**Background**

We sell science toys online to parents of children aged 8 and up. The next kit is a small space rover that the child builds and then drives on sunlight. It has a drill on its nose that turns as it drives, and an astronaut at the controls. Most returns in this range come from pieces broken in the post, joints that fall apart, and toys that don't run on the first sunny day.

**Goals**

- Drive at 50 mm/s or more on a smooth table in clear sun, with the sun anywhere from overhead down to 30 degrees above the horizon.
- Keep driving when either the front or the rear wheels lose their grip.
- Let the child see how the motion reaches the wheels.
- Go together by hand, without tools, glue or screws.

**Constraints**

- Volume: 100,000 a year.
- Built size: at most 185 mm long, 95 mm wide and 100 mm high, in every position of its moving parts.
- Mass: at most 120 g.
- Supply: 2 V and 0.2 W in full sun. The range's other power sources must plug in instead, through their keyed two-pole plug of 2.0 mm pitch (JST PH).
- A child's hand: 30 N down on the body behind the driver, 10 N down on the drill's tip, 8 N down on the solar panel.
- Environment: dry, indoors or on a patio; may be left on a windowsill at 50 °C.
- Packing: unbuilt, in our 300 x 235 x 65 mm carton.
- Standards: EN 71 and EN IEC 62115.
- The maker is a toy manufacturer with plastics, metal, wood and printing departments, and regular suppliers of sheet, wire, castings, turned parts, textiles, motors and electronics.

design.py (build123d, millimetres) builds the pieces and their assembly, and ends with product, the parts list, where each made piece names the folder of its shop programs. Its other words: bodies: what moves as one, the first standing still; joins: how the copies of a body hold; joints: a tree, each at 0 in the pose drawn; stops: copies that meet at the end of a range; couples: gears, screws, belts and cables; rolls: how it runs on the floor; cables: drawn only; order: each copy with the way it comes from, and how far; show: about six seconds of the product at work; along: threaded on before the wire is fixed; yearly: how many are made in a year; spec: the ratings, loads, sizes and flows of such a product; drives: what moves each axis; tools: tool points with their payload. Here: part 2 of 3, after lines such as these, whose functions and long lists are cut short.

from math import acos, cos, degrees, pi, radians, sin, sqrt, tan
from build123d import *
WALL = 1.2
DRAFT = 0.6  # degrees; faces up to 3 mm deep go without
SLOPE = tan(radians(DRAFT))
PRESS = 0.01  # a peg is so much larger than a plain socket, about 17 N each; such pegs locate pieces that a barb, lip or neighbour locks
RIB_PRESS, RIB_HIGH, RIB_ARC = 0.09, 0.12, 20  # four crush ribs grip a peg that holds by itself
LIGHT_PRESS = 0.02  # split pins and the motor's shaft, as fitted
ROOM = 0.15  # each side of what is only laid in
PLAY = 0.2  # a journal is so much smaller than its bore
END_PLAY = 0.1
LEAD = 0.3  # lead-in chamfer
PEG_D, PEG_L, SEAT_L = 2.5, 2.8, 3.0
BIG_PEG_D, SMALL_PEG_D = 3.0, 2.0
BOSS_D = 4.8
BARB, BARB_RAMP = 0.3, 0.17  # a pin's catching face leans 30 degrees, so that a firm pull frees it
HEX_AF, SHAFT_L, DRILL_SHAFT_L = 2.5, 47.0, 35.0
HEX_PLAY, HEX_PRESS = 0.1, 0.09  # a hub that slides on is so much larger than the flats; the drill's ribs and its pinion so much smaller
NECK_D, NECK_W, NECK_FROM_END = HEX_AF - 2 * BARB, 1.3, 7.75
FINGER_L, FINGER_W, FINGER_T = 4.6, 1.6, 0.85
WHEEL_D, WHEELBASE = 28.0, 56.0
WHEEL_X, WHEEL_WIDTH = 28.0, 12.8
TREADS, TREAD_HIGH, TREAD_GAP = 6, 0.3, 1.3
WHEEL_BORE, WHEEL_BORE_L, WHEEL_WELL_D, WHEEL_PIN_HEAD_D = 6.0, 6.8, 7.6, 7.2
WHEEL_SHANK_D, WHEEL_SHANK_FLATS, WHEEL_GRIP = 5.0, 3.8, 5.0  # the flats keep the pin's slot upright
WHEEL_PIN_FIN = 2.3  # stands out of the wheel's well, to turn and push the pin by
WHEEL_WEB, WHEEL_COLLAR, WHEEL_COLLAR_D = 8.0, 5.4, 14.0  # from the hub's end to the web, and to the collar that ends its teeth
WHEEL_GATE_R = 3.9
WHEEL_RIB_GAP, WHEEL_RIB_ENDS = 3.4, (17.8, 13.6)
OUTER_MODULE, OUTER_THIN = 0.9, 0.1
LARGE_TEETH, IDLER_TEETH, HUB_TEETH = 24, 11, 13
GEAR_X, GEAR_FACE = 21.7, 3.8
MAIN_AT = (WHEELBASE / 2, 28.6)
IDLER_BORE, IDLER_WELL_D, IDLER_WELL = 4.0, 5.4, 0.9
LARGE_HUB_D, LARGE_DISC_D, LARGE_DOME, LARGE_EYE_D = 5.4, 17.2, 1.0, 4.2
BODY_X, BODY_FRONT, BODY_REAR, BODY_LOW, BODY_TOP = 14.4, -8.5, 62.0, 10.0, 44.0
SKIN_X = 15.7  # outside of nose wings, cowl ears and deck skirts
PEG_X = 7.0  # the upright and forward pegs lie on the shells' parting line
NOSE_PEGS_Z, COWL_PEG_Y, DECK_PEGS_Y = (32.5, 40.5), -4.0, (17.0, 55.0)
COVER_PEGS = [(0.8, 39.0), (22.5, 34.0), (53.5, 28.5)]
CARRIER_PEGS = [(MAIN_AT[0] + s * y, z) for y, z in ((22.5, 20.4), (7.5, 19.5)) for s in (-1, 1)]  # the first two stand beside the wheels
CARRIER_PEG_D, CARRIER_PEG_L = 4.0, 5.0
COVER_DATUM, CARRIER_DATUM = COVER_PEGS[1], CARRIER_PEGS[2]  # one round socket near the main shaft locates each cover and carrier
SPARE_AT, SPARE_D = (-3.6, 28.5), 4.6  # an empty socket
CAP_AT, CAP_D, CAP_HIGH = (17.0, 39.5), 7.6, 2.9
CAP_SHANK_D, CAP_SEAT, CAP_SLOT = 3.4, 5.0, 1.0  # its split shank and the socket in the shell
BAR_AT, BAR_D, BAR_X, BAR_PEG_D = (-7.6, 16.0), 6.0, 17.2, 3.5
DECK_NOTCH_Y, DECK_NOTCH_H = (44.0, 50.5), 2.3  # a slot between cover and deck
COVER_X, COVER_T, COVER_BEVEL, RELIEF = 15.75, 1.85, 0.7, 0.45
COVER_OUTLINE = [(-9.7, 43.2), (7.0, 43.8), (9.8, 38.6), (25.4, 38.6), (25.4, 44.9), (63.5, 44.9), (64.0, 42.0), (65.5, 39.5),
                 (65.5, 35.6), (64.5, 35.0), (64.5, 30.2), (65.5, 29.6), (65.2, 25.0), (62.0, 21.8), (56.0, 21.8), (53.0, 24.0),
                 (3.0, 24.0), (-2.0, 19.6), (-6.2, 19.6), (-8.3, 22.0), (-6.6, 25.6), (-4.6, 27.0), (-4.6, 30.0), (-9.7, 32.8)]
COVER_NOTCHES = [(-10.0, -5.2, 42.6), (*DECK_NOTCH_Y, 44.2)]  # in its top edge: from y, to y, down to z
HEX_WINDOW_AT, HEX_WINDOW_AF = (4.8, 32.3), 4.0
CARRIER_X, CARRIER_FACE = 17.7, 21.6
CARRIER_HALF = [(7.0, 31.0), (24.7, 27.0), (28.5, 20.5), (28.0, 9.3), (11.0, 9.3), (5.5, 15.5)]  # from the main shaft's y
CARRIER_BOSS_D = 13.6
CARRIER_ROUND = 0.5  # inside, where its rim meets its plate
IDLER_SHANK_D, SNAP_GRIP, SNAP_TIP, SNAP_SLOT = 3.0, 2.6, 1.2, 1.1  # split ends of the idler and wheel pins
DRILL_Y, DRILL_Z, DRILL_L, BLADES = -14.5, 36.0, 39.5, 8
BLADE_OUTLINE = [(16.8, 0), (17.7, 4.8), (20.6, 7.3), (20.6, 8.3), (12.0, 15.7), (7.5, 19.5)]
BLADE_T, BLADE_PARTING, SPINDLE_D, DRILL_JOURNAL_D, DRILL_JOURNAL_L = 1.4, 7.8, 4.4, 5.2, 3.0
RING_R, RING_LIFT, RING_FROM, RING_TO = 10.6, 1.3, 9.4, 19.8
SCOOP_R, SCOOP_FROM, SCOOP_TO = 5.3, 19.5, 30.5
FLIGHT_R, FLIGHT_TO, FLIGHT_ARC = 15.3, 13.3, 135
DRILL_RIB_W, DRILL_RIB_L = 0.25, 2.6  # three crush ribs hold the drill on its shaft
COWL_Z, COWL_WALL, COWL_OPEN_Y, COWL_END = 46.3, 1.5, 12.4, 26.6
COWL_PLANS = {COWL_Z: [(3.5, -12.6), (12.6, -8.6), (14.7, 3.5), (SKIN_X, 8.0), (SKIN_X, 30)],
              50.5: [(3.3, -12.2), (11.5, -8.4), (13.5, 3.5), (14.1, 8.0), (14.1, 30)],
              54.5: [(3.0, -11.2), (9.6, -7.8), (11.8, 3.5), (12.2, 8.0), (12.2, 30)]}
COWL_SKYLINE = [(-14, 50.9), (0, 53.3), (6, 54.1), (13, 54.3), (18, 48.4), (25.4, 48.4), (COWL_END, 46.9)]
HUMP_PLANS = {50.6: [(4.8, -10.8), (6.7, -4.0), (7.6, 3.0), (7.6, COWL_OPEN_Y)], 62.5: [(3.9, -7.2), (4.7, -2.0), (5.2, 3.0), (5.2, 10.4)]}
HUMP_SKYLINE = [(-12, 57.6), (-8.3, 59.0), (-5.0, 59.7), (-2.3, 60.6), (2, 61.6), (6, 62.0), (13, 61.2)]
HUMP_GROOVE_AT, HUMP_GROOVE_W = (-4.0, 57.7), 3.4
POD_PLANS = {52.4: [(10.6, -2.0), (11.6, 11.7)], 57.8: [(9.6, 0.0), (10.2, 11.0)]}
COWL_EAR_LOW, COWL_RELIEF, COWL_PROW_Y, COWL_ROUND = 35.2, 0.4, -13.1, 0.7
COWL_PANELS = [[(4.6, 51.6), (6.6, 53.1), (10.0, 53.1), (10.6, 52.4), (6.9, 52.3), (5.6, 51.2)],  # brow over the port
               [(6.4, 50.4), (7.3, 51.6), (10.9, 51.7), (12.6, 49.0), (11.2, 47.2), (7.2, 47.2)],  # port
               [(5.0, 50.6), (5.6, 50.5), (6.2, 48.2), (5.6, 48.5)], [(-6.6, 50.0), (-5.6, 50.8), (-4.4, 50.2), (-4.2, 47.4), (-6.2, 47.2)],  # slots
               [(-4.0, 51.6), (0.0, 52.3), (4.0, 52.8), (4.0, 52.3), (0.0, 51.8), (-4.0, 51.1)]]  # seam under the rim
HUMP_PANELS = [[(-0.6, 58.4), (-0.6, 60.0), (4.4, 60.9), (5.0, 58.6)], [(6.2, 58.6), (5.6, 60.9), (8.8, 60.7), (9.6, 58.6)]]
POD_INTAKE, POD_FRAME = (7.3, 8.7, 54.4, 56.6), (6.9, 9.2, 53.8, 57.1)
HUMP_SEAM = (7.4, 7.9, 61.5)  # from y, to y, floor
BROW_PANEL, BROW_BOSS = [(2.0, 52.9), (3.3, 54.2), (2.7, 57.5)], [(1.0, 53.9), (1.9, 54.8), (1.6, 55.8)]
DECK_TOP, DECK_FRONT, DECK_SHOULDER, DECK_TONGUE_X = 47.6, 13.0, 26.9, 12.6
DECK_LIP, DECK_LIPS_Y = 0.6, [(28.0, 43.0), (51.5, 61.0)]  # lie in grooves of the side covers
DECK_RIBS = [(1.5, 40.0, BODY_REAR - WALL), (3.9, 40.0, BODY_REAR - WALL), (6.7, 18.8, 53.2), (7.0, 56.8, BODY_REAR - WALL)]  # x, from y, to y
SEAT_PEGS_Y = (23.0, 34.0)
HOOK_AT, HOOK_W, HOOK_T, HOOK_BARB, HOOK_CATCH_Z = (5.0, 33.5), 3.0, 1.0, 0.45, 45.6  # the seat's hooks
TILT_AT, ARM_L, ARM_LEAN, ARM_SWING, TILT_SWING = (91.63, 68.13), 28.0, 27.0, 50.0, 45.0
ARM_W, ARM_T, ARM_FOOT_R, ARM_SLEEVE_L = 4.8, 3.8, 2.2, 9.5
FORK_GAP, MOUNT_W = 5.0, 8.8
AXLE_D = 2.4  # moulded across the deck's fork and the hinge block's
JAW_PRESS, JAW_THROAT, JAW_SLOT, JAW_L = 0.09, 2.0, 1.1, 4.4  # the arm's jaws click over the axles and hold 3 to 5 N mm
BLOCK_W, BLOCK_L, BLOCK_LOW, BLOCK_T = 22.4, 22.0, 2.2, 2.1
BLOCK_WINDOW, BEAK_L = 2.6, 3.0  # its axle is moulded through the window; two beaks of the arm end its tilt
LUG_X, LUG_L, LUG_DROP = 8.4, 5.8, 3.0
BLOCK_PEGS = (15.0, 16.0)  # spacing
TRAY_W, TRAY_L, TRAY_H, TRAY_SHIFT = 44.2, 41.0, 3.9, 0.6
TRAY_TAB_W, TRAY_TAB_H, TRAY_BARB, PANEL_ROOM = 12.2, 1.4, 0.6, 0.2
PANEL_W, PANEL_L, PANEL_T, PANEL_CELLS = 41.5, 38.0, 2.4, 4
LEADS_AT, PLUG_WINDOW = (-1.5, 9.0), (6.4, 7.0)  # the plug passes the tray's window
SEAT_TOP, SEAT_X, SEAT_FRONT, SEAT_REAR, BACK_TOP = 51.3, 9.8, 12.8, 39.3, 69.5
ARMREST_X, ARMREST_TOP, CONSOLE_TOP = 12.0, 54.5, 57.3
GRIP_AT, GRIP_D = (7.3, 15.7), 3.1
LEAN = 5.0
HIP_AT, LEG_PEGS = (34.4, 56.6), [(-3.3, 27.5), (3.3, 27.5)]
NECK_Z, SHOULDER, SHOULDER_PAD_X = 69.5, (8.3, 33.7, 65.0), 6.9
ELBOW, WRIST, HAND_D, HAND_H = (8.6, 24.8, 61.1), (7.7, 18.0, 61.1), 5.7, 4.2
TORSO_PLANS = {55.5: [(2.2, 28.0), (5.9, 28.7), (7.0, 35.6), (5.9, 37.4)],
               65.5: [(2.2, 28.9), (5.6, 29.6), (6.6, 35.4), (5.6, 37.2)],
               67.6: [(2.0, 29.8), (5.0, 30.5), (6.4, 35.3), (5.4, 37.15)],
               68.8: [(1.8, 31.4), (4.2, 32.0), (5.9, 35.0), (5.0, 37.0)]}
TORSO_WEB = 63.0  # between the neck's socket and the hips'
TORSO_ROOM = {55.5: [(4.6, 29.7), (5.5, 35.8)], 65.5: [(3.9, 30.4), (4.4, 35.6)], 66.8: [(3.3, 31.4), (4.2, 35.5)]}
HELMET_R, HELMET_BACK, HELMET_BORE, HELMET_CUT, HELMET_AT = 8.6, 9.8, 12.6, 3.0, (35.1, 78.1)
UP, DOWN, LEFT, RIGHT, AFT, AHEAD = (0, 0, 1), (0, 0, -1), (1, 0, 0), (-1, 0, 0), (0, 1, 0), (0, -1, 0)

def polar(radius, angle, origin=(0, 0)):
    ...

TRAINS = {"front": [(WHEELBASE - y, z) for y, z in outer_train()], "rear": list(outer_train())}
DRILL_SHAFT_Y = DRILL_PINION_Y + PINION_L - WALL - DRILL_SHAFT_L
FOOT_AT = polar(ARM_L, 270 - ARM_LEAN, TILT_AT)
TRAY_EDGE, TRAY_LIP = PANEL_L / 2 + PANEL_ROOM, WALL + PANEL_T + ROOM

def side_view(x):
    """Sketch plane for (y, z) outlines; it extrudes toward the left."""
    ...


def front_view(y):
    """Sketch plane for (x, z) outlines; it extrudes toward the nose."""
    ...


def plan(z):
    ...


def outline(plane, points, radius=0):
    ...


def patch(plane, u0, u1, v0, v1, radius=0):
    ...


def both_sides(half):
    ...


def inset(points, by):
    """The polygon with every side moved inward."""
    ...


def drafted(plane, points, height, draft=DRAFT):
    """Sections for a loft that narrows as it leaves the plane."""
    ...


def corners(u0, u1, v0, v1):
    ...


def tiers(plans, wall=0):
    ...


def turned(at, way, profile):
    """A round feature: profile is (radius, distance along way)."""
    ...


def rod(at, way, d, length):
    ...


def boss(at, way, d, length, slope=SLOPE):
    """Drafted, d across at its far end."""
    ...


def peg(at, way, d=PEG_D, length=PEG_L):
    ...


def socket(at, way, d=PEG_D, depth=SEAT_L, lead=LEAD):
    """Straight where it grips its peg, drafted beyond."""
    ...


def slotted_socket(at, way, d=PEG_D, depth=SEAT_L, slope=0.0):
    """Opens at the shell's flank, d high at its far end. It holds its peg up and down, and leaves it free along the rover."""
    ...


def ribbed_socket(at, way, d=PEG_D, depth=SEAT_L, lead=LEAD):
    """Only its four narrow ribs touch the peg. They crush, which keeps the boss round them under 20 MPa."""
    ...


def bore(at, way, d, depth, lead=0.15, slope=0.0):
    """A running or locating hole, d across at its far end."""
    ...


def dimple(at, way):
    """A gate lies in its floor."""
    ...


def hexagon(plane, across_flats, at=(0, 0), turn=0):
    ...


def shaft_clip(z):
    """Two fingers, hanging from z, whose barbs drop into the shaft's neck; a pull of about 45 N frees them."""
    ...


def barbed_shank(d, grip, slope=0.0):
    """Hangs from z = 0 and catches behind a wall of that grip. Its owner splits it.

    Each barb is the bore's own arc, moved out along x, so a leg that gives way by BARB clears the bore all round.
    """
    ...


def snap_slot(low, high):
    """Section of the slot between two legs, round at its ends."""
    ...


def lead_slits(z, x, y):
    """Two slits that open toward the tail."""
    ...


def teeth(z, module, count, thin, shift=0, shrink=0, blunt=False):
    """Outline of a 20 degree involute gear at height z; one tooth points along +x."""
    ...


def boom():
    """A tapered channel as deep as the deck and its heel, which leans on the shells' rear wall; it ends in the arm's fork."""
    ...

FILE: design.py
def make_deck():
    under, skirt = DECK_TOP - WALL, FOOT_AT[1]
    with BuildPart() as deck:
        loft(drafted(plan(skirt), corners(-SKIN_X, SKIN_X, DECK_SHOULDER, BODY_REAR), DECK_TOP - skirt), ruled=True)
        chamfer(deck.edges().group_by(Axis.Z)[-1].filter_by(Axis.Y), 0.4)
        extrude(patch(plan(skirt), -BODY_X - 0.05, BODY_X + 0.05, DECK_FRONT, BODY_REAR + 1), BODY_TOP + 0.05 - skirt, mode=Mode.SUBTRACT)
        extrude(patch(plan(BODY_TOP), -BODY_X - 0.05, BODY_X + 0.05, DECK_FRONT, BODY_REAR - WALL), under - BODY_TOP, mode=Mode.SUBTRACT)
        extrude(patch(plan(skirt), -2 * SKIN_X, 2 * SKIN_X, *DECK_NOTCH_Y), DECK_NOTCH_H, mode=Mode.SUBTRACT)  # notches
        extrude(patch(plan(under), -DECK_TONGUE_X, DECK_TONGUE_X, DECK_FRONT, DECK_SHOULDER + 1), WALL)

        # Rails, dimples and the block behind them
        for s in (-1, 1):
            extrude(outline(side_view(s * 11.2), [(40.4, DECK_TOP), (41.8, DECK_TOP + 1.4), (51.0, DECK_TOP + 1.4), (51.0, DECK_TOP)]), 0.8, both=True)
            add(turned((s * 6.2, 50.2, DECK_TOP), DOWN, [(1.3, 0), (1.0, 0.25)]), mode=Mode.SUBTRACT)
        extrude(outline(side_view(0), [(55.6, DECK_TOP), (57.2, DECK_TOP + 1.6), (60.0, DECK_TOP + 1.6), (60.0, DECK_TOP)]), 2.3, both=True)

        # Sockets on the shells' pegs, and for the seat
        for x, y in [(s * PEG_X, y) for s in (-1, 1) for y in DECK_PEGS_Y]:
            add(rod((x, y, under), DOWN, BOSS_D, under - BODY_TOP))
            add(socket((x, y, BODY_TOP), UP, depth=under - BODY_TOP), mode=Mode.SUBTRACT)
        for y in SEAT_PEGS_Y:
            add(rod((0, y, under), DOWN, BOSS_D, 1.8))
            add(socket((0, y, DECK_TOP), DOWN), mode=Mode.SUBTRACT)

        # Catches for the seat's hooks, lips under the covers, ribs that carry the boom's load forward
        x, y = HOOK_AT
        for s in (-1, 1):
            extrude(patch(plan(under), s * (x + END_PLAY), s * (x + END_PLAY + WALL), y - HOOK_W / 2, y + HOOK_W / 2), HOOK_CATCH_Z - under)
            extrude(patch(plan(under), s * (x - HOOK_T - HOOK_BARB - END_PLAY), s * (x + END_PLAY), y - HOOK_W / 2 - ROOM, y + HOOK_W / 2 + ROOM), WALL, mode=Mode.SUBTRACT)
            for span in DECK_LIPS_Y:
                extrude(patch(plan(skirt), s * (SKIN_X - 0.1), s * (SKIN_X + DECK_LIP), *span), DECK_LIP)
            for rib_x, y0, y1 in DECK_RIBS:
                extrude(patch(plan(under), s * (rib_x - 0.55), s * (rib_x + 0.55), y0, y1), BODY_TOP + 0.05 - under)
        add(boom())
    return deck.part


def side_cover(side):
    face, land = COVER_X + COVER_T, COVER_T - COVER_BEVEL
    with BuildPart() as cover:
        loft([outline(side_view(COVER_X), COVER_OUTLINE), *drafted(side_view(COVER_X + land), COVER_OUTLINE, COVER_BEVEL, 40)], ruled=True)

        # Raised armour: strip, badge plate, ribs, tabs and a ring
        for points in ([(26.3, 40.2), (62.5, 40.2), (62.8, 44.2), (26.3, 44.2)],
                       [(44.2, 40.4), (42.2, 37.3), (44.0, 34.0), (54.0, 34.0), (57.6, 40.4)],
                       [(10.5, 33.0), (12.4, 31.6), (15.0, 31.6), (16.6, 32.7), (15.0, 33.8), (12.0, 33.8)],
                       [(60.6, 24.2), (62.4, 23.4), (63.6, 25.4), (63.6, 40.3), (60.6, 40.3), (61.6, 36.0), (61.6, 27.0)],
                       [(46.4, 31.0), (48.0, 31.0), (49.6, 34.2), (48.0, 34.2)],
                       [(6.2, 38.0), (7.8, 38.4), (9.0, 37.9), (10.9, 37.9), (10.2, 36.4), (9.0, 36.4)],
                       [(-2.4, 32.6), (-1.3, 32.1), (0.4, 32.1), (0.4, 33.5), (-2.3, 33.9)],
                       [(8.0, 31.8), (12.6, 31.9), (12.6, 32.9), (8.0, 32.8)]):
            loft(drafted(side_view(face), points, RELIEF, 35), ruled=True)
        loft(drafted(side_view(face + RELIEF), [(46.4, 39.9), (44.4, 36.2), (53.0, 36.2), (55.0, 39.9)], -0.35, 30), ruled=True, mode=Mode.SUBTRACT)
        loft(drafted(side_view(face), [(27.0, 35.8), (27.0, 39.4), (42.4, 39.4), (41.0, 37.3), (41.8, 35.8)], -0.3, 30), ruled=True, mode=Mode.SUBTRACT)
        loft(drafted(side_view(face), [(-5.3, 25.8), (2.0, 25.8), (-2.4, 20.9), (-5.4, 20.9), (-6.8, 22.4)], -0.3, 30), ruled=True, mode=Mode.SUBTRACT)
        for points in ([(-0.2, 28.0), (-0.2, 27.0), (9.0, 27.0), (9.0, 28.0)], [(9.5, 30.6), (9.5, 29.6), (21.0, 29.6), (21.0, 30.6)],
                       [(-8.3, 42.0), (-7.3, 42.0), (-7.3, 33.0), (-8.3, 33.6)]):
            extrude(outline(side_view(face), points), -0.25, mode=Mode.SUBTRACT)
        add(turned((face, *HEX_WINDOW_AT), LEFT, [(3.8, 0), (3.4, RELIEF)]))
        extrude(hexagon(side_view(COVER_X), HEX_WINDOW_AF, HEX_WINDOW_AT, 30), COVER_T + RELIEF, mode=Mode.SUBTRACT)
        loft([hexagon(side_view(x), HEX_WINDOW_AF + flare, HEX_WINDOW_AT, 30) for x, flare in ((face - 0.3, 0), (face + RELIEF, 1.3))], ruled=True, mode=Mode.SUBTRACT)

        for y0, y1, z in COVER_NOTCHES:
            extrude(patch(side_view(COVER_X), y0, y1, z, DECK_TOP), RELIEF, mode=Mode.SUBTRACT)

        # Openings round the cap, the spare socket and the main shaft
        for at, d in ((CAP_AT, CAP_D + 1.0), (SPARE_AT, SPARE_D + 0.6)):
            add(turned((COVER_X, *at), LEFT, [(d / 2, 0), (d / 2, land - 0.1), (d / 2 + COVER_BEVEL, COVER_T)]), mode=Mode.SUBTRACT)
        add(rod((COVER_X, *MAIN_AT), LEFT, LARGE_HUB_D + 2 * PLAY, COVER_T), mode=Mode.SUBTRACT)

        for y0, y1 in DECK_LIPS_Y:  # grooves that hold the deck down
            extrude(patch(side_view(COVER_X), y0 - PLAY, y1 + PLAY, FOOT_AT[1] - ROOM, FOOT_AT[1] + DECK_LIP + END_PLAY), DECK_LIP + END_PLAY, mode=Mode.SUBTRACT)
        for k, at in enumerate(COVER_PEGS):
            add(boss((COVER_X, *at), RIGHT, 3.6 if k else 2.9, COVER_X - BODY_X))
            add(peg((BODY_X, *at), RIGHT))
        if side < 0:
            mirror(about=Plane.YZ, mode=Mode.REPLACE)
    return cover.part


def make_left_cover():
    return side_cover(1)


def make_right_cover():
    return side_cover(-1)


def skyline(points, drop=0):
    return outline(side_view(0), [(points[0][0], 40), *[(y, z - drop) for y, z in points], (points[-1][0], 40)])


def cowl_tier(plans, line, wall=0):
    with BuildPart() as tier:
        loft(tiers(plans, wall), ruled=True)
        extrude(skyline(line, wall), 2 * SKIN_X, both=True, mode=Mode.INTERSECT)
    return tier.part


def rounded(block, radius, ahead_of=COWL_END):
    """With the rim of its roof blended into its walls."""
    edges = [edge for face in block.faces() if face.normal_at().Z > 0.6 for edge in face.edges()]
    return block.fillet(radius, [edge for edge in edges if edges.count(edge) == 1 and edge.center().Y < ahead_of])


def cowl_post(side, top):
    """Takes a peg of the shell."""
    return turned((side * PEG_X, COWL_PEG_Y, BODY_TOP), UP, [(BOSS_D / 2 + h * SLOPE, h) for h in (0, top - BODY_TOP)])


def cowl_room():
    """The hollow under the cowl, open toward the seat."""
    groove_y, groove_z = HUMP_GROOVE_AT
    with BuildPart() as hump:
        add(cowl_tier(HUMP_PLANS, HUMP_SKYLINE, COWL_WALL))
        clear = HUMP_GROOVE_W / 2 + COWL_WALL
        extrude(outline(side_view(0), [(-14, groove_z - clear), (groove_y + clear - 1.5, groove_z - clear), (groove_y + clear, groove_z - 1.5), (groove_y + clear + 0.3, 70), (-14, 70)]),
                SKIN_X, both=True, mode=Mode.SUBTRACT)
    with BuildPart() as rear:
        loft(tiers(COWL_PLANS, COWL_WALL), ruled=True)
        extrude(patch(side_view(0), COWL_OPEN_Y, 40, 40, 70), SKIN_X, both=True, mode=Mode.INTERSECT)
    with BuildPart() as room:
        add(cowl_tier(COWL_PLANS, COWL_SKYLINE[:4], COWL_WALL))
        add(hump.part)
        add(rear.part)
        loft(drafted(plan(50), corners(-8.9, 8.9, 2.0, 10.0), 6.3, 3), ruled=True)
        extrude(hump.faces().sort_by(Axis.Z)[0], 2)
        for s in (-1, 1):
            add(cowl_post(s, HUMP_GROOVE_AT[1]), mode=Mode.SUBTRACT)
    return room.part


def flank_panels(side):
    """What is sunk into one flank of the cowl, and the hole in its ear."""
    with BuildPart() as sunk:
        for plans, panels in ((COWL_PLANS, COWL_PANELS), (HUMP_PLANS, HUMP_PANELS)):
            with BuildPart():
                for points in panels:
                    extrude(outline(side_view(0), points), side * (SKIN_X + 3))
                loft(tiers(plans, COWL_RELIEF), ruled=True, mode=Mode.SUBTRACT)
        with BuildSketch(side_view(side * BODY_X)):
            with Locations(CAP_AT):
                SlotOverall(CAP_SHANK_D + 2 * BARB + PLAY, CAP_SHANK_D + PLAY)
        extrude(amount=side * 4)
    return sunk.part


def front_panels():
    """What is sunk into the brow and the two pods."""
    with BuildPart() as sunk:
        extrude(outline(front_view(-7), both_sides(BROW_PANEL)), 10)
        loft(tiers(HUMP_PLANS, COWL_RELIEF), ruled=True, mode=Mode.SUBTRACT)
        extrude(outline(front_view(-7), both_sides(BROW_BOSS)), 3, mode=Mode.SUBTRACT)
        with BuildPart():
            extrude(patch(front_view(0.5), *POD_FRAME), 17.5)
            loft(tiers(POD_PLANS, COWL_RELIEF), ruled=True, mode=Mode.SUBTRACT)
            extrude(patch(front_view(0.5), *POD_INTAKE), 17.5)
            mirror(about=Plane.YZ)
    return sunk.part


def make_cowl():
    with BuildPart() as cowl:
        add(rounded(cowl_tier(COWL_PLANS, COWL_SKYLINE), COWL_ROUND, COWL_SKYLINE[2][0]))
        add(rounded(cowl_tier(HUMP_PLANS, HUMP_SKYLINE), COWL_ROUND))
        add(rounded(loft(tiers(POD_PLANS), ruled=True, mode=Mode.PRIVATE), COWL_ROUND / 2))
        loft([patch(plan(COWL_Z), -1.7, 1.7, COWL_PROW_Y, -11), patch(plan(50.5), -1.5, 1.5, -12.7, -11), patch(plan(52.3), -1.0, 1.0, -12.0, -10)], ruled=True)  # prow rib
        for x, y in [(s * 8.3, y) for s in (-1, 1) for y in (4.1, 6.7)]:
            loft(drafted(plan(max(POD_PLANS)), corners(x - 0.9, x + 0.9, y - 1, y + 1), 0.4, 20), ruled=True)  # vents
        with BuildSketch(side_view(0)):
            with Locations(HUMP_GROOVE_AT):
                Circle(HUMP_GROOVE_W / 2)
                Polygon(*both_sides([(HUMP_GROOVE_W / 2, 0), (HUMP_GROOVE_W / 2 + 0.6, 4)]), align=None)
        extrude(amount=SKIN_X, both=True, mode=Mode.SUBTRACT)
        extrude(patch(side_view(0), *HUMP_SEAM, 70), SKIN_X, both=True, mode=Mode.SUBTRACT)
        add(cowl_room(), mode=Mode.SUBTRACT)

        # The shells' pegs locate the cowl, and the side caps lock it through its ears
        with BuildPart():
            loft(drafted(plan(COWL_Z), corners(BODY_X + 0.05, SKIN_X, 0, COWL_END + 1), COWL_EAR_LOW - COWL_Z), ruled=True)
            ear = [(4.9, COWL_Z), (7.2, 43.1), (7.4, 39.0), (13.0, COWL_EAR_LOW), (21.0, COWL_EAR_LOW), (COWL_END - 0.3, 39.0), (COWL_END, COWL_Z)]
            extrude(outline(side_view(0), ear), 2 * SKIN_X, mode=Mode.INTERSECT)
            mirror(about=Plane.YZ)
        for s in (-1, 1):
            add(cowl_post(s, COWL_Z))
            add(socket((s * PEG_X, COWL_PEG_Y, BODY_TOP), UP, PEG_D + PLAY, 6.5), mode=Mode.SUBTRACT)
        for sunk in (flank_panels(1), flank_panels(-1), front_panels()):
            add(sunk, mode=Mode.SUBTRACT)
    return cowl.part


CAP_GRIP = COVER_X - BODY_X + CAP_SEAT
CAP_SLOT_SIDE = [(CAP_SLOT / 2, 0.6), (CAP_SLOT / 2 + 0.08, -CAP_GRIP - SNAP_TIP)]


def make_side_cap():
    r = CAP_D / 2
    with BuildPart() as cap:
        add(turned((0, 0, 0), UP, [(r, 0), (r, CAP_HIGH - 0.5), (r - 0.4, CAP_HIGH - 0.1), (1.4, CAP_HIGH)]))
        revolve(outline(Plane.XZ, corners(CAP_SHANK_D / 2 + BARB + 0.02, r - 1.0, 0, CAP_HIGH - 1.5)), Axis.Z, mode=Mode.SUBTRACT)  # cored
        add(barbed_shank(CAP_SHANK_D, CAP_GRIP))
        with BuildSketch(Plane.XZ):  # drafted slot
            Polygon(*both_sides(CAP_SLOT_SIDE), align=None)
            fillet(vertices().group_by(Axis.Y)[-1], 0.45)
        extrude(amount=CAP_SHANK_D / 2 + 2 * BARB, both=True, mode=Mode.SUBTRACT)
        revolve(outline(Plane.XZ, [(0.6, CAP_HIGH), (1.0, CAP_HIGH - 0.35), (1.35, CAP_HIGH)]), Axis.Z, mode=Mode.SUBTRACT)
        with Locations((0, 0, CAP_HIGH + 0.35)):
            with PolarLocations(2.6, 4, 45):
                Sphere(0.8, rotation=(90, 0, 0), mode=Mode.SUBTRACT)
                with Locations((0, 0, -0.95)):
                    Sphere(0.5, rotation=(90, 0, 0))
    return cap.part


# Running gear

CARRIER_OUTLINE = [(MAIN_AT[0] + y, z) for y, z in both_sides(CARRIER_HALF)]


def carrier_body(wall):
    high = CARRIER_FACE - CARRIER_X - wall
    with BuildPart() as body:
        loft(drafted(side_view(CARRIER_X), inset(CARRIER_OUTLINE, wall), high), ruled=True)
        for at in (MAIN_AT, *[train[2] for train in TRAINS.values()]):
            add(boss((CARRIER_X, *at), LEFT, CARRIER_BOSS_D - 2 * wall, high))
    return body.part


def wheel_socket(at):
    """Its two flats begin as ramps behind a round mouth, and turn the pin into line."""
    flats = WHEEL_SHANK_FLATS / 2 + LIGHT_PRESS
    ramps = both_sides([(WHEEL_SHANK_D / 2 + 2 * END_PLAY, 0), (flats + (WHEEL_GRIP - WALL) * SLOPE, WALL), (flats, WHEEL_GRIP)])
    with BuildPart() as hole:
        add(bore((CARRIER_FACE, *at), RIGHT, WHEEL_SHANK_D, WHEEL_GRIP, 0.05, SLOPE))
        extrude(outline(front_view(at[0]), [(CARRIER_FACE - deep, at[1] + up) for up, deep in ramps]), WHEEL_SHANK_D, both=True, mode=Mode.INTERSECT)
    return hole.part


def carrier(side):
    plate, wheel_boss_x = CARRIER_FACE - WALL, CARRIER_FACE - WHEEL_GRIP
    with BuildPart() as frame:
        add(carrier_body(0))
        fillet(frame.faces().sort_by(Axis.X)[-1].edges(), 0.4)
        with BuildPart(mode=Mode.SUBTRACT) as hollow:
            add(carrier_body(WALL))
            fillet(hollow.faces().sort_by(Axis.X)[-1].edges(), CARRIER_ROUND)
        with BuildPart():  # stepped and domed boss of the cross member
            high = CARRIER_FACE - 0.4 - BAR_X
            add(turned((BAR_X, *BAR_AT), LEFT, [(BAR_D / 2, 0), (BAR_D / 2, 1.8), (BAR_D / 2 - 0.2, 2.0), (BAR_D / 2 - 0.25, high)]))
            fillet(edges().group_by(Axis.X)[-1], 1.0)
        add(socket((BAR_X, *BAR_AT), LEFT, BAR_PEG_D), mode=Mode.SUBTRACT)
        for at, d in [(MAIN_AT, LARGE_HUB_D + PLAY), *[(at, IDLER_SHANK_D) for train in TRAINS.values() for at in train[:2]]]:
            add(rod((plate, *at), RIGHT, d + 2, SNAP_GRIP - WALL))
            add(bore((CARRIER_FACE, *at), RIGHT, d, SNAP_GRIP), mode=Mode.SUBTRACT)

        # A web ties each wheel's boss to the socket beside it
        for (*_, wheel), beside in zip(TRAINS.values(), CARRIER_PEGS):
            add(boss((plate, *wheel), RIGHT, WHEEL_SHANK_D + 2 * WALL, plate - wheel_boss_x, 2 * SLOPE))
            web = Plane((0, *wheel), x_dir=Vector(0, *beside) - Vector(0, *wheel), z_dir=LEFT)
            loft(drafted(web.offset(plate), corners(0, (Vector(wheel) - Vector(beside)).length, -0.8, 0.8), CARRIER_X - plate, 2 * DRAFT), ruled=True)
            add(wheel_socket(wheel), mode=Mode.SUBTRACT)

        # Sockets for the shell's pegs: one round, three slotted
        depth = plate - BODY_X
        floor_d = CARRIER_PEG_D - 2 * depth * SLOPE
        for at in CARRIER_PEGS:
            add(boss((plate, *at), RIGHT, CARRIER_PEG_D + 2.2, depth, 2 * SLOPE))
            if at == CARRIER_DATUM:
                add(bore((BODY_X, *at), LEFT, floor_d, depth, LEAD, SLOPE), mode=Mode.SUBTRACT)
            else:
                add(slotted_socket(at, LEFT, floor_d, depth, SLOPE), mode=Mode.SUBTRACT)
        if side < 0:
            mirror(about=Plane.YZ, mode=Mode.REPLACE)
    return frame.part


def make_left_carrier():
    return carrier(1)


def make_right_carrier():
    return carrier(-1)


LARGE_HUB_L = GEAR_X - (SHAFT_L / 2 - NECK_FROM_END - NECK_W + ROOM + FINGER_L)


def make_large_gear():
    """Clipped on the main shaft, it keeps the carrier on, and the carrier the side cover."""
    top, r, hub = GEAR_FACE + LARGE_DOME, LARGE_DISC_D / 2, LARGE_HUB_L
    well_z, screw_r = GEAR_FACE + 0.1, 5.1
    with BuildPart() as gear:
        extrude(teeth(0, OUTER_MODULE, LARGE_TEETH, OUTER_THIN, blunt=True), GEAR_FACE)
        with BuildSketch(Plane.XZ):
            with BuildLine():
                Polyline((0, top), (0, GEAR_FACE), (r, GEAR_FACE), (r - 0.2, GEAR_FACE + 0.4))
                TangentArc((0, top), (r - 0.2, GEAR_FACE + 0.4), tangent=(1, 0))
            make_face()
        revolve(axis=Axis.Z)
        revolve(outline(Plane.XZ, corners(3.6, r - 0.3, 0, 2.4)), Axis.Z, mode=Mode.SUBTRACT)  # cored
        add(turned((0, 0, 0), DOWN, [(LARGE_HUB_D / 2, 0), (LARGE_HUB_D / 2, hub - LEAD), (LARGE_HUB_D / 2 - LEAD, hub)]))
        eye_z = SHAFT_L / 2 - GEAR_X
        add(rod((0, 0, top), DOWN, LARGE_EYE_D, top - eye_z - 0.5), mode=Mode.SUBTRACT)
        extrude(hexagon(plan(-hub), HEX_AF + HEX_PLAY), hub + top, mode=Mode.SUBTRACT)
        add(shaft_clip(-hub))

        # Four recesses with moulded screw heads
        with BuildSketch(plan(well_z)):
            with PolarLocations(screw_r + 3, 4):
                SlotCenterToCenter(6, 3.9)
        extrude(amount=LARGE_DOME, mode=Mode.SUBTRACT)
        with Locations((0, 0, well_z)):
            with PolarLocations(screw_r, 4):
                Cone(1.4, 1.1, 0.6, align=(Align.CENTER, Align.CENTER, Align.MIN))
        with BuildSketch(plan(well_z + 0.3)):
            with PolarLocations(screw_r, 4):
                Rectangle(1.9, 0.45)
                Rectangle(0.45, 1.9)
        extrude(amount=0.5, mode=Mode.SUBTRACT)
    return gear.part


def make_idler():
    with BuildPart() as gear:
        extrude(teeth(0, OUTER_MODULE, IDLER_TEETH, OUTER_THIN, blunt=True), GEAR_FACE)
        add(bore((0, 0, 0), UP, IDLER_BORE, GEAR_FACE), mode=Mode.SUBTRACT)
        add(rod((0, 0, GEAR_FACE), DOWN, IDLER_WELL_D, IDLER_WELL), mode=Mode.SUBTRACT)
    return gear.part


IDLER_JOURNAL_L = GEAR_FACE - IDLER_WELL + 2 * END_PLAY
WHEEL_JOURNAL_L = WHEEL_BORE_L + 2 * END_PLAY


def make_idler_pin():
    flange = IDLER_JOURNAL_L + IDLER_WELL
    with BuildPart() as pin:
        add(barbed_shank(IDLER_SHANK_D, SNAP_GRIP))
        add(rod((0, 0, 0), UP, IDLER_BORE - PLAY, IDLER_JOURNAL_L))
        extrude(snap_slot(-2 * SNAP_GRIP, IDLER_JOURNAL_L - END_PLAY), IDLER_BORE, both=True, mode=Mode.SUBTRACT)
        add(rod((0, 0, IDLER_JOURNAL_L), UP, IDLER_WELL_D - 0.5, IDLER_WELL))
        with BuildSketch(plan(flange)):
            SlotOverall(IDLER_WELL_D - 0.8, 2.4)
        extrude(amount=1.5)  # finger grip
        fillet(pin.edges().group_by(Axis.Z)[-1], 0.5)
    return pin.part


def make_wheel_pin():
    """Goes through its wheel first. The fin on its head lies in line with its slot, and both stand upright."""
    r, journal, head, root = WHEEL_PIN_HEAD_D / 2, (WHEEL_BORE - PLAY) / 2, WHEEL_JOURNAL_L + WALL, WHEEL_JOURNAL_L / 3
    flats = [(WHEEL_SHANK_FLATS / 2 + WHEEL_GRIP * SLOPE, 0), (WHEEL_SHANK_FLATS / 2, -WHEEL_GRIP), (WHEEL_SHANK_FLATS / 2 - 0.5, -WHEEL_GRIP - SNAP_TIP)]
    with BuildPart() as pin:
        add(barbed_shank(WHEEL_SHANK_D, WHEEL_GRIP, SLOPE))
        extrude(outline(side_view(0), both_sides(flats)), r, both=True, mode=Mode.INTERSECT)
        add(turned((0, 0, 0), UP, [(journal, 0), (journal + WHEEL_BORE_L * SLOPE, WHEEL_JOURNAL_L), (r, WHEEL_JOURNAL_L), (r, head - LEAD), (r - LEAD, head)]))
        for low, high in ((-2 * WHEEL_GRIP, root), (root + WALL, WHEEL_JOURNAL_L - END_PLAY)):  # the second one cores the journal
            extrude(snap_slot(low, high), r, both=True, mode=Mode.SUBTRACT)
        extrude(patch(side_view(0), 0.5 - r, r - 0.5, head - WALL, head + WHEEL_PIN_FIN, 0.8), 0.7, both=True)
    return pin.part


WHEEL_IN, WHEEL_OUT = WHEEL_X - GEAR_X, WHEEL_X + WHEEL_WIDTH - GEAR_X
TREAD_IN, TREAD_OUT = WHEEL_IN + 0.7, WHEEL_OUT - 0.9

def make_wheel():
    r, drum, web = WHEEL_D / 2, WHEEL_D / 2 - TREAD_HIGH, WHEEL_WEB
    taper, floor = (WHEEL_OUT - TREAD_IN) * SLOPE, web + 1.6
    with BuildPart() as wheel:
        revolve(outline(Plane.XZ, [(0, web), (7.5, web), (drum - 2.2, web - 0.6), (drum - 1.3, WHEEL_IN), (drum - 0.2, WHEEL_IN), (drum, WHEEL_IN + 0.2), (drum, TREAD_IN),
                                   (drum - taper, WHEEL_OUT), (drum - taper - 1.05, WHEEL_OUT), (drum - 1.35, floor - 0.8), (7.2, floor), (0, floor)]), Axis.Z)
        loft([teeth(z, OUTER_MODULE, HUB_TEETH, OUTER_THIN, shrink=(web - z) * SLOPE - 0.05, blunt=True) for z in (0, web)], ruled=True)
        add(turned((0, 0, WHEEL_COLLAR), UP, [(WHEEL_COLLAR_D / 2, 0), (WHEEL_COLLAR_D / 2 + 0.3, web - WHEEL_COLLAR)]))

        # Tread pads, each with a notch in its outer edge
        arc = 360 / TREADS - degrees(TREAD_GAP / r)
        with BuildPart(mode=Mode.PRIVATE) as pad:
            section = outline(Plane.XZ, [(drum - 0.5, TREAD_IN), (r, TREAD_IN), (r - taper, TREAD_OUT), (drum - 0.5, TREAD_OUT)])
            revolve(section.rotate(Axis.Z, -arc / 2), Axis.Z, arc)
            extrude(outline(side_view(drum - 1), both_sides([(1.3, TREAD_OUT - 2.3), (2.1, TREAD_OUT)])), 2, mode=Mode.SUBTRACT)
        with PolarLocations(0, TREADS, 180 / TREADS):
            add(pad.part)

        # Pairs of ribs, long and short in turn
        for k in range(TREADS):
            end = WHEEL_RIB_ENDS[k % 2]
            with BuildPart(mode=Mode.PRIVATE) as pair:
                for y in (-WHEEL_RIB_GAP / 2, WHEEL_RIB_GAP / 2):
                    loft([patch(plan(floor - 1), 7.0, drum - 1, y - 0.56, y + 0.56), patch(plan(floor + 0.4), 7.2, drum - 1, y - 0.545, y + 0.545),
                          patch(plan(end), drum - 2.2, drum - 1, y - 0.45, y + 0.45)], ruled=True)
            add(pair.part, rotation=(0, 0, k * 360 / TREADS))
        add(bore((0, 0, WHEEL_BORE_L), DOWN, WHEEL_BORE, WHEEL_BORE_L, 0.05, SLOPE), mode=Mode.SUBTRACT)
        add(bore((0, 0, floor), DOWN, WHEEL_WELL_D, floor - WHEEL_BORE_L, slope=2 * SLOPE), mode=Mode.SUBTRACT)
        add(dimple((WHEEL_GATE_R, 0, 0), UP), mode=Mode.SUBTRACT)
    return wheel.part


def blade(points, thickest):
    """A radial plate that is drafted both ways from one height."""
    low, high = min(z for _, z in points), max(z for _, z in points)
    half = [(BLADE_T / 2 - abs(z - thickest) * SLOPE, z) for z in (low, thickest, high)]
    with BuildPart() as plate:
        extrude(outline(Plane.XZ, points), BLADE_T, both=True)
        extrude(outline(Plane.YZ, both_sides(half)), 30, mode=Mode.INTERSECT)
    return plate.part


def band(r, z0, z1, wall=WALL):
    """Section of a ring that thins toward the drill's tip."""
    lean = (z1 - z0) * 1.5 * SLOPE
    return outline(Plane.XZ, [(r - wall - lean, z0), (r, z0), (r - lean, z1), (r - wall, z1)])


def drill_socket():
    """A drafted hexagon; the shaft stops on its floor, between three crush ribs."""
    mouth, floor, flat = -DRILL_JOURNAL_L, DRILL_Y - DRILL_SHAFT_Y, (HEX_AF - HEX_PRESS) / 2
    rings = ((mouth, 2 * LEAD), (mouth + LEAD, 0), (floor, 0))
    ramp = [(flat, floor), (flat, floor - DRILL_RIB_L), (flat + 0.2, floor - DRILL_RIB_L - 1), (flat + 0.2, floor)]
    with BuildPart() as hole:
        loft([hexagon(plan(z), HEX_AF + HEX_PLAY / 2 + 2 * (floor - z) * SLOPE + wider) for z, wider in rings], ruled=True)
        for k in range(3):
            extrude(outline(side_view(0).rotated((0, 0, 120 * k)), ramp), DRILL_RIB_W / 2, both=True, mode=Mode.SUBTRACT)
    return hole.part


def make_drill():
    cone_end, r = DRILL_L - 3, SPINDLE_D / 2
    cone_r, cone_z = BLADE_OUTLINE[-1]
    tip_r = r - (cone_end - SCOOP_FROM) * SLOPE
    step_z = cone_z + (cone_end - cone_z) * (cone_r - SCOOP_R) / (cone_r - tip_r)
    seam = [(SCOOP_R + (SCOOP_FROM - z) * SLOPE, z) for z in (0, step_z)]
    with BuildPart() as drill:
        journal = DRILL_JOURNAL_D / 2
        add(turned((0, 0, 0), UP, [(journal - LEAD, -DRILL_JOURNAL_L), (journal, LEAD - DRILL_JOURNAL_L), (journal, 0), (journal + SCOOP_FROM * SLOPE, SCOOP_FROM),
                                   (r, SCOOP_TO - 4), (tip_r, cone_end), (tip_r - 0.25, DRILL_L)]))
        fillet(drill.edges().sort_by(Axis.Z)[-1], 1.3)
        with PolarLocations(0, BLADES):
            add(blade([(1, 0), *seam, (tip_r - 0.05, cone_end), (1, cone_end)], SCOOP_FROM))
            add(blade([seam[0], *BLADE_OUTLINE, seam[1]], BLADE_PARTING))

        # Three offset flights that read as a spiral
        with BuildPart(mode=Mode.PRIVATE) as ring:
            revolve(band(RING_R, RING_FROM, RING_TO), Axis.Z)
        with Locations((0, RING_LIFT)):
            add(ring.part)
        revolve(band(SCOOP_R - 0.1, SCOOP_FROM, SCOOP_TO, 1.05), Axis.Z, 180)
        with BuildPart(mode=Mode.PRIVATE) as flight:
            revolve(band(FLIGHT_R, BLADE_PARTING, FLIGHT_TO), Axis.Z, FLIGHT_ARC)
        add(flight.part, rotation=(0, 0, 180))
        add(drill_socket(), mode=Mode.SUBTRACT)
    return drill.part


# Panel

def jaws():
    """What is cut from an end of the arm: an eye that is tight on its axle, a throat toward +y, and a slot that makes springs of the walls."""
    r = (AXLE_D - JAW_PRESS) / 2
    lip = sqrt(r * r - JAW_THROAT**2 / 4) + 0.2
    with BuildSketch() as opening:
        Circle(r)
        with Locations((0, -JAW_L / 2)):
            SlotOverall(JAW_L, JAW_SLOT, rotation=90)
        Polygon(*both_sides([(JAW_THROAT / 2, 0), (JAW_THROAT / 2, lip), polar(3, 65, (JAW_THROAT / 2, lip))]), align=None)
    return opening.sketch


def make_panel_arm():
    """Its foot is at the origin and its head along +y; +x is its back."""
    head, up, t = (0, ARM_L), 90 + ARM_LEAN, ARM_T / 2
    touch = [polar(BLOCK_LOW, up + s * TILT_SWING, head) for s in (-1, 1)]
    beaks = [polar(BEAK_L, up + s * (TILT_SWING + 90), at) for s, at in zip((-1, 1), touch)]
    with BuildPart() as arm:
        with BuildSketch():
            Circle(ARM_FOOT_R)
            Polygon(*both_sides([(ARM_FOOT_R, 0), (ARM_FOOT_R, ARM_SLEEVE_L), (t, ARM_SLEEVE_L + 0.8), (t, ARM_L)]), align=None)
            with Locations(head):
                Circle(BLOCK_LOW - 0.05)
            Polygon((t - 0.1, ARM_L - 2), (beaks[0][0], beaks[0][1] - 1), beaks[0], touch[0], head, touch[1], beaks[1], (0.1 - t, beaks[1][1] - 1.5), align=None)  # tilt stops
            add(jaws(), rotation=180, mode=Mode.SUBTRACT)
            with Locations(head):
                add(jaws(), mode=Mode.SUBTRACT)
        extrude(amount=ARM_W / 2, both=True)
        for s in (-1, 1):
            flank = plan(s * ARM_W / 2)
            extrude(outline(flank, [(-t - 1, JAW_L + 0.5), (-t + 0.5, JAW_L + 0.5), (-t + 0.5, ARM_L - 6.0), (-t - 1, ARM_L - 4.0)]), -s * 0.6, mode=Mode.SUBTRACT)  # rebated front edges
            extrude(patch(flank, -t - 1, -t + 0.5, 5.6, 6.6), -s * 1.3, mode=Mode.SUBTRACT)  # notches
            extrude(outline(flank, [(-0.6, ARM_SLEEVE_L), (ARM_FOOT_R + 1, ARM_SLEEVE_L), (ARM_FOOT_R + 1, ARM_SLEEVE_L + 0.5), (-0.6, ARM_SLEEVE_L + 0.5)]), -s * 0.25, mode=Mode.SUBTRACT)
        extrude(patch(plan(-ARM_W / 2), -0.4, 0.9, JAW_L + 1.5, ARM_L - JAW_L - 1.5), 2.9, mode=Mode.SUBTRACT)  # cored
    return arm.part


def make_hinge_block():
    """The tilt axis runs along x through its origin."""
    top = BLOCK_LOW + BLOCK_T
    with BuildPart() as block:
        for s in (-1, 1):
            leans = ((BLOCK_LOW, 0, 0), (0, 0, BLOCK_LOW * SLOPE), (-LUG_DROP, LUG_DROP * SLOPE, (BLOCK_LOW + LUG_DROP) * SLOPE))
            loft([patch(plan(z), s * (FORK_GAP / 2 + inner), s * (LUG_X - lean), lean - LUG_L / 2, LUG_L / 2 - lean, 0.9) for z, inner, lean in leans], ruled=True)
        fillet(block.edges().group_by(Axis.Z)[0], 0.8)
        with BuildPart() as plate:
            extrude(patch(plan(BLOCK_LOW), -BLOCK_W / 2, BLOCK_W / 2, -BLOCK_L / 2, BLOCK_L / 2, 1.5), BLOCK_T)
            fillet(plate.edges().group_by(Axis.Z)[0], 0.6)
        extrude(patch(plan(top), -FORK_GAP / 2, FORK_GAP / 2, -BLOCK_WINDOW / 2, BLOCK_WINDOW / 2), -BLOCK_T, mode=Mode.SUBTRACT)
        add(rod((-FORK_GAP / 2 - 0.5, 0, 0), LEFT, AXLE_D, FORK_GAP + 1))
        for at in GridLocations(*BLOCK_PEGS, 2, 2).local_locations:
            add(ribbed_socket(at.position + (0, 0, top), DOWN, depth=BLOCK_T), mode=Mode.SUBTRACT)
        extrude(lead_slits(top, *LEADS_AT), -BLOCK_T, mode=Mode.SUBTRACT)
        for s in (-1, 1):  # cored
            room = corners(s * (FORK_GAP / 2 + WALL), s * (LUG_X - WALL), WALL - LUG_L / 2, LUG_L / 2 - WALL)
            loft(drafted(plan(top), room, WALL - LUG_DROP - top), ruled=True, mode=Mode.SUBTRACT)
    return block.part


def make_tray():
    x, y, lip = TRAY_W / 2, TRAY_L / 2, TRAY_LIP
    with BuildPart() as tray:
        extrude(patch(plan(0), -x, x, -y, y, 1.0), TRAY_H, taper=DRAFT)
        edge, barb = TRAY_EDGE, PANEL_L / 2 - TRAY_BARB
        loft(drafted(plan(WALL), corners(-PANEL_W / 2 - PANEL_ROOM, PANEL_W / 2 + PANEL_ROOM, -edge, edge), TRAY_H - WALL, -DRAFT), ruled=True, mode=Mode.SUBTRACT)
        for s in (-1, 1):
            extrude(outline(side_view(s * x), both_sides([(12.4, 0), (8.4, -2.1)])), -s * WALL)  # skirts
            with BuildPart():
                extrude(outline(side_view(0), [(s * (y - 0.05), lip), (s * (y - 0.05), TRAY_H + TRAY_TAB_H), (s * (edge + 0.2), TRAY_H + TRAY_TAB_H),
                                               (s * barb, lip + 0.3), (s * barb, lip)]), x, both=True)
                extrude(outline(Plane.XZ, both_sides([(TRAY_TAB_W / 2 + 0.6, lip), (TRAY_TAB_W / 2 + 0.4, TRAY_H + 0.8), (TRAY_TAB_W / 2 - 0.3, TRAY_H + TRAY_TAB_H)])),
                        2 * y, both=True, mode=Mode.INTERSECT)
            loft(drafted(plan(0), corners(-TRAY_TAB_W, TRAY_TAB_W, s * (edge + 0.1), s * (edge - 2)), lip), ruled=True, mode=Mode.SUBTRACT)  # windows free the lips
        for at in GridLocations(*BLOCK_PEGS, 2, 2).local_locations:
            add(peg(at.position - (0, TRAY_SHIFT, 0), DOWN, length=BLOCK_T - 0.1))
        with BuildSketch():
            with Locations((LEADS_AT[0], LEADS_AT[1] - TRAY_SHIFT + 1)):
                Rectangle(*PLUG_WINDOW, align=(Align.CENTER, Align.MAX))
        extrude(amount=WALL, mode=Mode.SUBTRACT)
    return tray.part


# Seat and astronaut

BACK_REAR = [(SEAT_REAR, DECK_TOP), (SEAT_REAR + (BACK_TOP - DECK_TOP) * tan(radians(LEAN + 2)), BACK_TOP - 1)]
BACK_SIDES = both_sides([(SEAT_X, DECK_TOP), (SEAT_X - (BACK_TOP - 1 - DECK_TOP) * SLOPE, BACK_TOP - 1), (SEAT_X - 1.2, BACK_TOP)])


def seat_hook(side):
    """Hangs from the pan and catches under the deck."""
    (x, y), root, tip = HOOK_AT, SEAT_TOP - WALL, HOOK_CATCH_Z - 1.4
    crest, lean = HOOK_CATCH_Z - 0.25, (root - tip) * 1.5 * SLOPE
    points = [(x, root), (x, HOOK_CATCH_Z), (x + HOOK_BARB, crest), (x + HOOK_BARB, crest - 0.2), (x - 0.1, tip), (x - HOOK_T, tip), (x - HOOK_T - lean, root)]
    with BuildPart() as hook:
        extrude(outline(front_view(y), [(side * u, z) for u, z in points]), HOOK_W / 2, both=True)
        loft(drafted(plan(root), corners(0, side * 2 * x, y - HOOK_W / 2, y + HOOK_W / 2), tip - root), ruled=True, mode=Mode.INTERSECT)
    return hook.part


def hook_window(side):
    """Under the legs; the hook's back and barb are moulded through it."""
    x, y = HOOK_AT
    with BuildPart() as window:
        loft(drafted(plan(SEAT_TOP), corners(side * (x - 0.07), side * (x + 1.1), y - HOOK_W / 2 - 0.3, y + HOOK_W / 2 + 0.3), HOOK_CATCH_Z - 0.25 - SEAT_TOP), ruled=True)
        extrude(outline(front_view(y), [(side * u, z) for u, z in ((x, HOOK_CATCH_Z), (x + 2 * HOOK_BARB, HOOK_CATCH_Z - 0.5), (x - 1, HOOK_CATCH_Z - 0.5), (x - 1, HOOK_CATCH_Z))]),
                HOOK_W, both=True, mode=Mode.SUBTRACT)
    return window.part


def make_seat():
    (y0, z0), (y1, z1) = BACK_REAR
    with BuildPart() as seat:
        loft(drafted(plan(DECK_TOP), corners(-SEAT_X, SEAT_X, SEAT_FRONT, SEAT_REAR), SEAT_TOP - DECK_TOP), ruled=True)

        # Back with its side bolsters
        with BuildPart():
            side = [*BACK_REAR, (y1 - 0.8, BACK_TOP), (y1 - 2.6, BACK_TOP), (y1 - 3.4, z1), (37.6, 62.0), (35.6, 58.5), (34.4, z0)]
            extrude(outline(side_view(0), side), SEAT_X, both=True)
            extrude(outline(Plane.XZ, BACK_SIDES), -2 * SEAT_REAR, mode=Mode.INTERSECT)
            fillet(edges().group_by(Axis.Z)[-1], 1.0)
            loft([outline(plan(z), both_sides([(SEAT_X - 1.5 + flare, 33), (SEAT_X - 1.7 + flare, y - 3.4), (SEAT_X - 3 + flare, y - 1.5)]))
                  for y, z, flare in ((y0, z0, -0.4), (y1 + 0.1, BACK_TOP, 0))], ruled=True, mode=Mode.SUBTRACT)

        # Armrests
        for s in (-1, 1):
            with BuildPart():
                with BuildSketch(side_view(s * (SEAT_X - 0.5))):
                    Polygon((20.9, DECK_TOP), (38.5, DECK_TOP), (38.3, ARMREST_TOP), (27.0, ARMREST_TOP), (21.0, ARMREST_TOP - 0.7), align=None)
                    for corner, radius in zip(vertices().sort_by(Axis.Y)[2:].sort_by(Axis.X), (2.8, 20, 1.2)):
                        fillet(corner, radius)
                extrude(amount=s * ARMREST_X)
                loft(drafted(plan(DECK_TOP), corners(s * (SEAT_X - 1), s * ARMREST_X, 10, 50), ARMREST_TOP + 1 - DECK_TOP, 1), ruled=True, mode=Mode.INTERSECT)
                fillet(faces().sort_by(Axis((0, 0, 0), (s, 0, 0)))[-1].edges().sort_by(Axis.Z)[1:], 0.7)

            # Console under each grip
            x, y = s * GRIP_AT[0], GRIP_AT[1]
            loft([patch(plan(SEAT_TOP), x - 2.4, x + 2.4, SEAT_FRONT + 0.1, 20.4, 0.6), patch(plan(CONSOLE_TOP), x - 2.3, x + 2.3, SEAT_FRONT + 0.4, 19.4, 0.6)], ruled=True)
        loft(drafted(plan(DECK_TOP), corners(WALL - SEAT_X, SEAT_X - WALL, SEAT_FRONT + WALL, SEAT_REAR - WALL), SEAT_TOP - WALL - DECK_TOP), ruled=True, mode=Mode.SUBTRACT)
        for s in (-1, 1):
            x, y = s * GRIP_AT[0], GRIP_AT[1]
            loft(drafted(plan(DECK_TOP + 1), corners(x - 1.2, x + 1.2, SEAT_FRONT + 1.4, 18.6), CONSOLE_TOP - 3.6 - DECK_TOP), ruled=True, mode=Mode.SUBTRACT)
            add(ribbed_socket((x, y, CONSOLE_TOP), DOWN, SMALL_PEG_D, lead=0.2), mode=Mode.SUBTRACT)
        for y in SEAT_PEGS_Y:
            add(boss((0, y, SEAT_TOP - WALL), DOWN, 3.4, SEAT_TOP - WALL - DECK_TOP))
            add(peg((0, y, DECK_TOP), DOWN))
        for s in (-1, 1):
            add(seat_hook(s))
            add(hook_window(s), mode=Mode.SUBTRACT)
        for at in LEG_PEGS:
            add(peg((*at, SEAT_TOP), UP))
    return seat.part


def make_grip():
    with BuildPart() as grip:
        add(turned((0, 0, 0), UP, [(2.6, 0), (2.6, 0.9), (2.3, 1.2), (GRIP_D / 2, 1.2), (GRIP_D / 2 - 0.06, 6.2), (1.15, 6.4), (1.15, 7.0), (0.95, 7.2)]))
        add(peg((0, 0, 0), DOWN, SMALL_PEG_D, 2.4))
    return grip.part


def under_lap():
    """All that lies under the astronaut's lap, which leans back with him."""
    line = [(y, HIP_AT[1] + (HIP_AT[0] - y) * tan(radians(LEAN))) for y in (0, 60)]
    with BuildPart() as below:
        extrude(outline(side_view(0), [*line, (60, 30), (0, 30)]), 30, both=True)
    return below.part


def make_legs():
    knee, seat_y, toe = 20.8, 36.8, SEAT_FRONT + 0.7
    with BuildPart() as legs:
        for s in (-1, 1):
            with BuildPart() as thigh:
                loft(drafted(plan(SEAT_TOP), corners(s * 0.5, s * 6.4, knee, seat_y), 8), ruled=True)
                add(under_lap(), mode=Mode.INTERSECT)
                fillet(thigh.faces().sort_by(Axis.Z)[-1].edges(), 0.9)
            with BuildPart():  # boots
                loft(drafted(plan(SEAT_TOP), corners(s * 0.5, s * 4.7, toe, knee + 1), 8), ruled=True)
                extrude(outline(side_view(0), [(toe, SEAT_TOP), (toe, 57.2), (toe + 0.8, 58.2), (toe + 2.8, 58.2), (toe + 3.8, 56.2), (knee + 1, 56.6), (knee + 1, SEAT_TOP)]), 10, both=True, mode=Mode.INTERSECT)
        with BuildPart():  # hips
            loft(drafted(plan(SEAT_TOP), corners(-2, 2, 30.5, seat_y - 0.1), 8), ruled=True)
            add(under_lap(), mode=Mode.INTERSECT)
        extrude(patch(plan(SEAT_TOP), -1, 1, toe + 0.5, 31), 2.9)
        for x, y in LEG_PEGS:  # cored
            add(ribbed_socket((x, y, SEAT_TOP), UP, depth=4.2), mode=Mode.SUBTRACT)
            loft(drafted(plan(SEAT_TOP), corners(x - 1.6, x + 1.6, knee + WALL, y - 2.4), 4.6), ruled=True, mode=Mode.SUBTRACT)
            loft(drafted(plan(SEAT_TOP), corners(0.79 * x - 0.8, 0.79 * x + 0.8, toe + WALL, knee), 3.6), ruled=True, mode=Mode.SUBTRACT)
        loft(drafted(plan(SEAT_TOP), corners(-5.0, 5.0, LEG_PEGS[0][1] + 4.2, seat_y - WALL), 3.7), ruled=True, mode=Mode.SUBTRACT)
        add(peg((0, *HIP_AT), UP, BIG_PEG_D, 2.6))
    return legs.part


def shoulder_hole(side):
    return ribbed_socket((side * SHOULDER_PAD_X, *SHOULDER[1:]), (-side, 0, 0), depth=3.2, lead=0.2)


def make_torso():
    hip_y, hip_z = HIP_AT
    with BuildPart() as torso:
        loft([outline(plan(z), both_sides(half), 0.9) for z, half in TORSO_PLANS.items()], ruled=True)
        for wide, deep, y, top, dip_from, dip in ((5.0, 4.0, 33.0, NECK_Z - 1.0, 34.0, 11), (4.1, 3.5, 33.5, NECK_Z, 32.4, 25)):  # two collar rings, low in front
            with BuildPart():
                for z, less in ((65.6, 0), (top - 0.3, 0.1), (top, 0.4)):
                    with BuildSketch(plan(z)):
                        with Locations((0, y)):
                            Ellipse(wide - less, deep - less)
                loft(ruled=True)
                split(bisect_by=Plane((0, dip_from, top), z_dir=(0, *polar(1, 90 + dip))), keep=Keep.BOTTOM)
        loft([patch(plan(55.5), -0.95, 0.95, 27.7, 29.0), patch(plan(65.5), -0.8, 0.8, 28.6, 30), patch(plan(66.8), -0.75, 0.75, 29.1, 31)], ruled=True)  # zip
        add(rod((-SHOULDER_PAD_X, *SHOULDER[1:]), LEFT, 4.6, 2 * SHOULDER_PAD_X))
        with BuildPart(mode=Mode.SUBTRACT):  # hollow round a central tube
            loft(tiers(TORSO_ROOM), ruled=True)
            add(boss((0, hip_y, 68), DOWN, BIG_PEG_D + 2 * WALL, 13), mode=Mode.SUBTRACT)
        add(under_lap(), mode=Mode.SUBTRACT)
        add(ribbed_socket((0, hip_y, NECK_Z), DOWN, BIG_PEG_D, NECK_Z - TORSO_WEB - WALL / 2), mode=Mode.SUBTRACT)
        add(ribbed_socket((0, hip_y, hip_z - 0.2), UP, BIG_PEG_D, TORSO_WEB - WALL / 2 - hip_z + 0.2), mode=Mode.SUBTRACT)
        for s in (-1, 1):
            add(shoulder_hole(s), mode=Mode.SUBTRACT)
    return torso.part


def figure_arm(side):
    shoulder, elbow, wrist, hand = Vector(SHOULDER), Vector(ELBOW), Vector(WRIST), Vector(*GRIP_AT, WRIST[2])
    with BuildPart() as arm:
        with Locations(shoulder):
            Sphere(2.2)
        with Locations(elbow):
            Sphere(1.75)
        add(turned(shoulder, elbow - shoulder, [(2.1, 0), (1.7, (elbow - shoulder).length)]))
        add(turned(elbow, wrist - elbow, [(1.7, 0), (1.5, (wrist - elbow).length - 0.9), (1.1, (wrist - elbow).length - 0.6), (1.1, (wrist - elbow).length)]))
        split(bisect_by=side_view(SHOULDER_PAD_X))
        with BuildPart():
            add(turned(hand, UP, [(HAND_D / 2 - 0.3, -HAND_H / 2), (HAND_D / 2, 0.3 - HAND_H / 2), (HAND_D / 2, HAND_H / 2 - 0.3), (HAND_D / 2 - 0.3, HAND_H / 2)]))
            extrude(outline(plan(hand.Z), [(hand.X + u, hand.Y + v) for u, v in both_sides([(1.2, 0), (1.5, -3)])]), HAND_H, both=True, mode=Mode.SUBTRACT)
        add(rod(hand - (0, 0, HAND_H), UP, GRIP_D + 0.1, 2 * HAND_H), mode=Mode.SUBTRACT)
        add(peg((SHOULDER_PAD_X, *SHOULDER[1:]), RIGHT, length=2.2))
        if side < 0:
            mirror(about=Plane.YZ, mode=Mode.REPLACE)
    return arm.part


def make_left_arm():
    return figure_arm(1)


def make_right_arm():
    return figure_arm(-1)


HEAD = Location((0, *HELMET_AT), (90 - LEAN, 0, 0))  # its +z looks ahead, its +y is up


def egg(r, back):
    """Half section of the helmet: a sphere in front, a longer ellipse behind."""
    with BuildSketch(Plane.XZ) as section:
        with BuildLine():
            CenterArc((0, 0), r, 0, 90)
            Polyline((0, r), (0, -back))
            Spline((0, -back), (0.707 * r, -0.707 * back), (r, 0), tangents=((1, 0), (0, 1)), tangent_scalars=(1, 1))
        make_face()
    return section.sketch


def make_helmet():
    r = HELMET_BORE / 2
    neck = Plane(HEAD).to_local_coords(Vector(0, HIP_AT[0], NECK_Z))
    down = (0, -cos(radians(LEAN)), -sin(radians(LEAN)))
    with BuildPart() as helmet:
        revolve(egg(HELMET_R, HELMET_BACK), Axis.Z)
        with BuildPart():  # crest
            revolve(egg(HELMET_R + 0.3, HELMET_BACK + 0.3), Axis.Z)
            extrude(outline(front_view(1), both_sides([(2.2, HELMET_CUT), (2.4, 0), (1.8, -HELMET_BACK - 1)])), -HELMET_R, mode=Mode.INTERSECT)
        for s in (-1, 1):  # ear pieces, each with two buttons
            ear = [(s * 6.6, -3.0), (s * 9.7, -3.0), (s * 9.7, -0.4), (s * 9.2, 2.0), (s * 6.6, 2.0)]
            loft([outline(plan(1.1), ear), *drafted(plan(-0.2), ear, -4.0, 2)], ruled=True)
            with Locations((s * 8.7, 0.7, 1.0), (s * 8.7, -1.6, 1.0)):
                Sphere(0.8)
        split(bisect_by=plan(HELMET_CUT), keep=Keep.BOTTOM)
        add(turned(neck, down, [(2.3, -1.0), (2.3, 0)]))
        add(peg(neck, down, BIG_PEG_D))
        with BuildSketch(Plane.XZ):  # hollow
            with BuildLine():
                Polyline((0, 1.6 - HELMET_BACK), (0, HELMET_CUT), (r + LEAD, HELMET_CUT), (r, HELMET_CUT - LEAD), (r, 0.2), (r - 0.15, -2.8))
                TangentArc((0, 1.6 - HELMET_BACK), (r - 0.15, -2.8), tangent=(1, 0))
            make_face()
        revolve(axis=Axis.Z, mode=Mode.SUBTRACT)
        add(ribbed_socket((0, 0, HELMET_CUT), DOWN, HELMET_BORE + RIB_PRESS - PRESS, 2.6), mode=Mode.SUBTRACT)
    return helmet.part
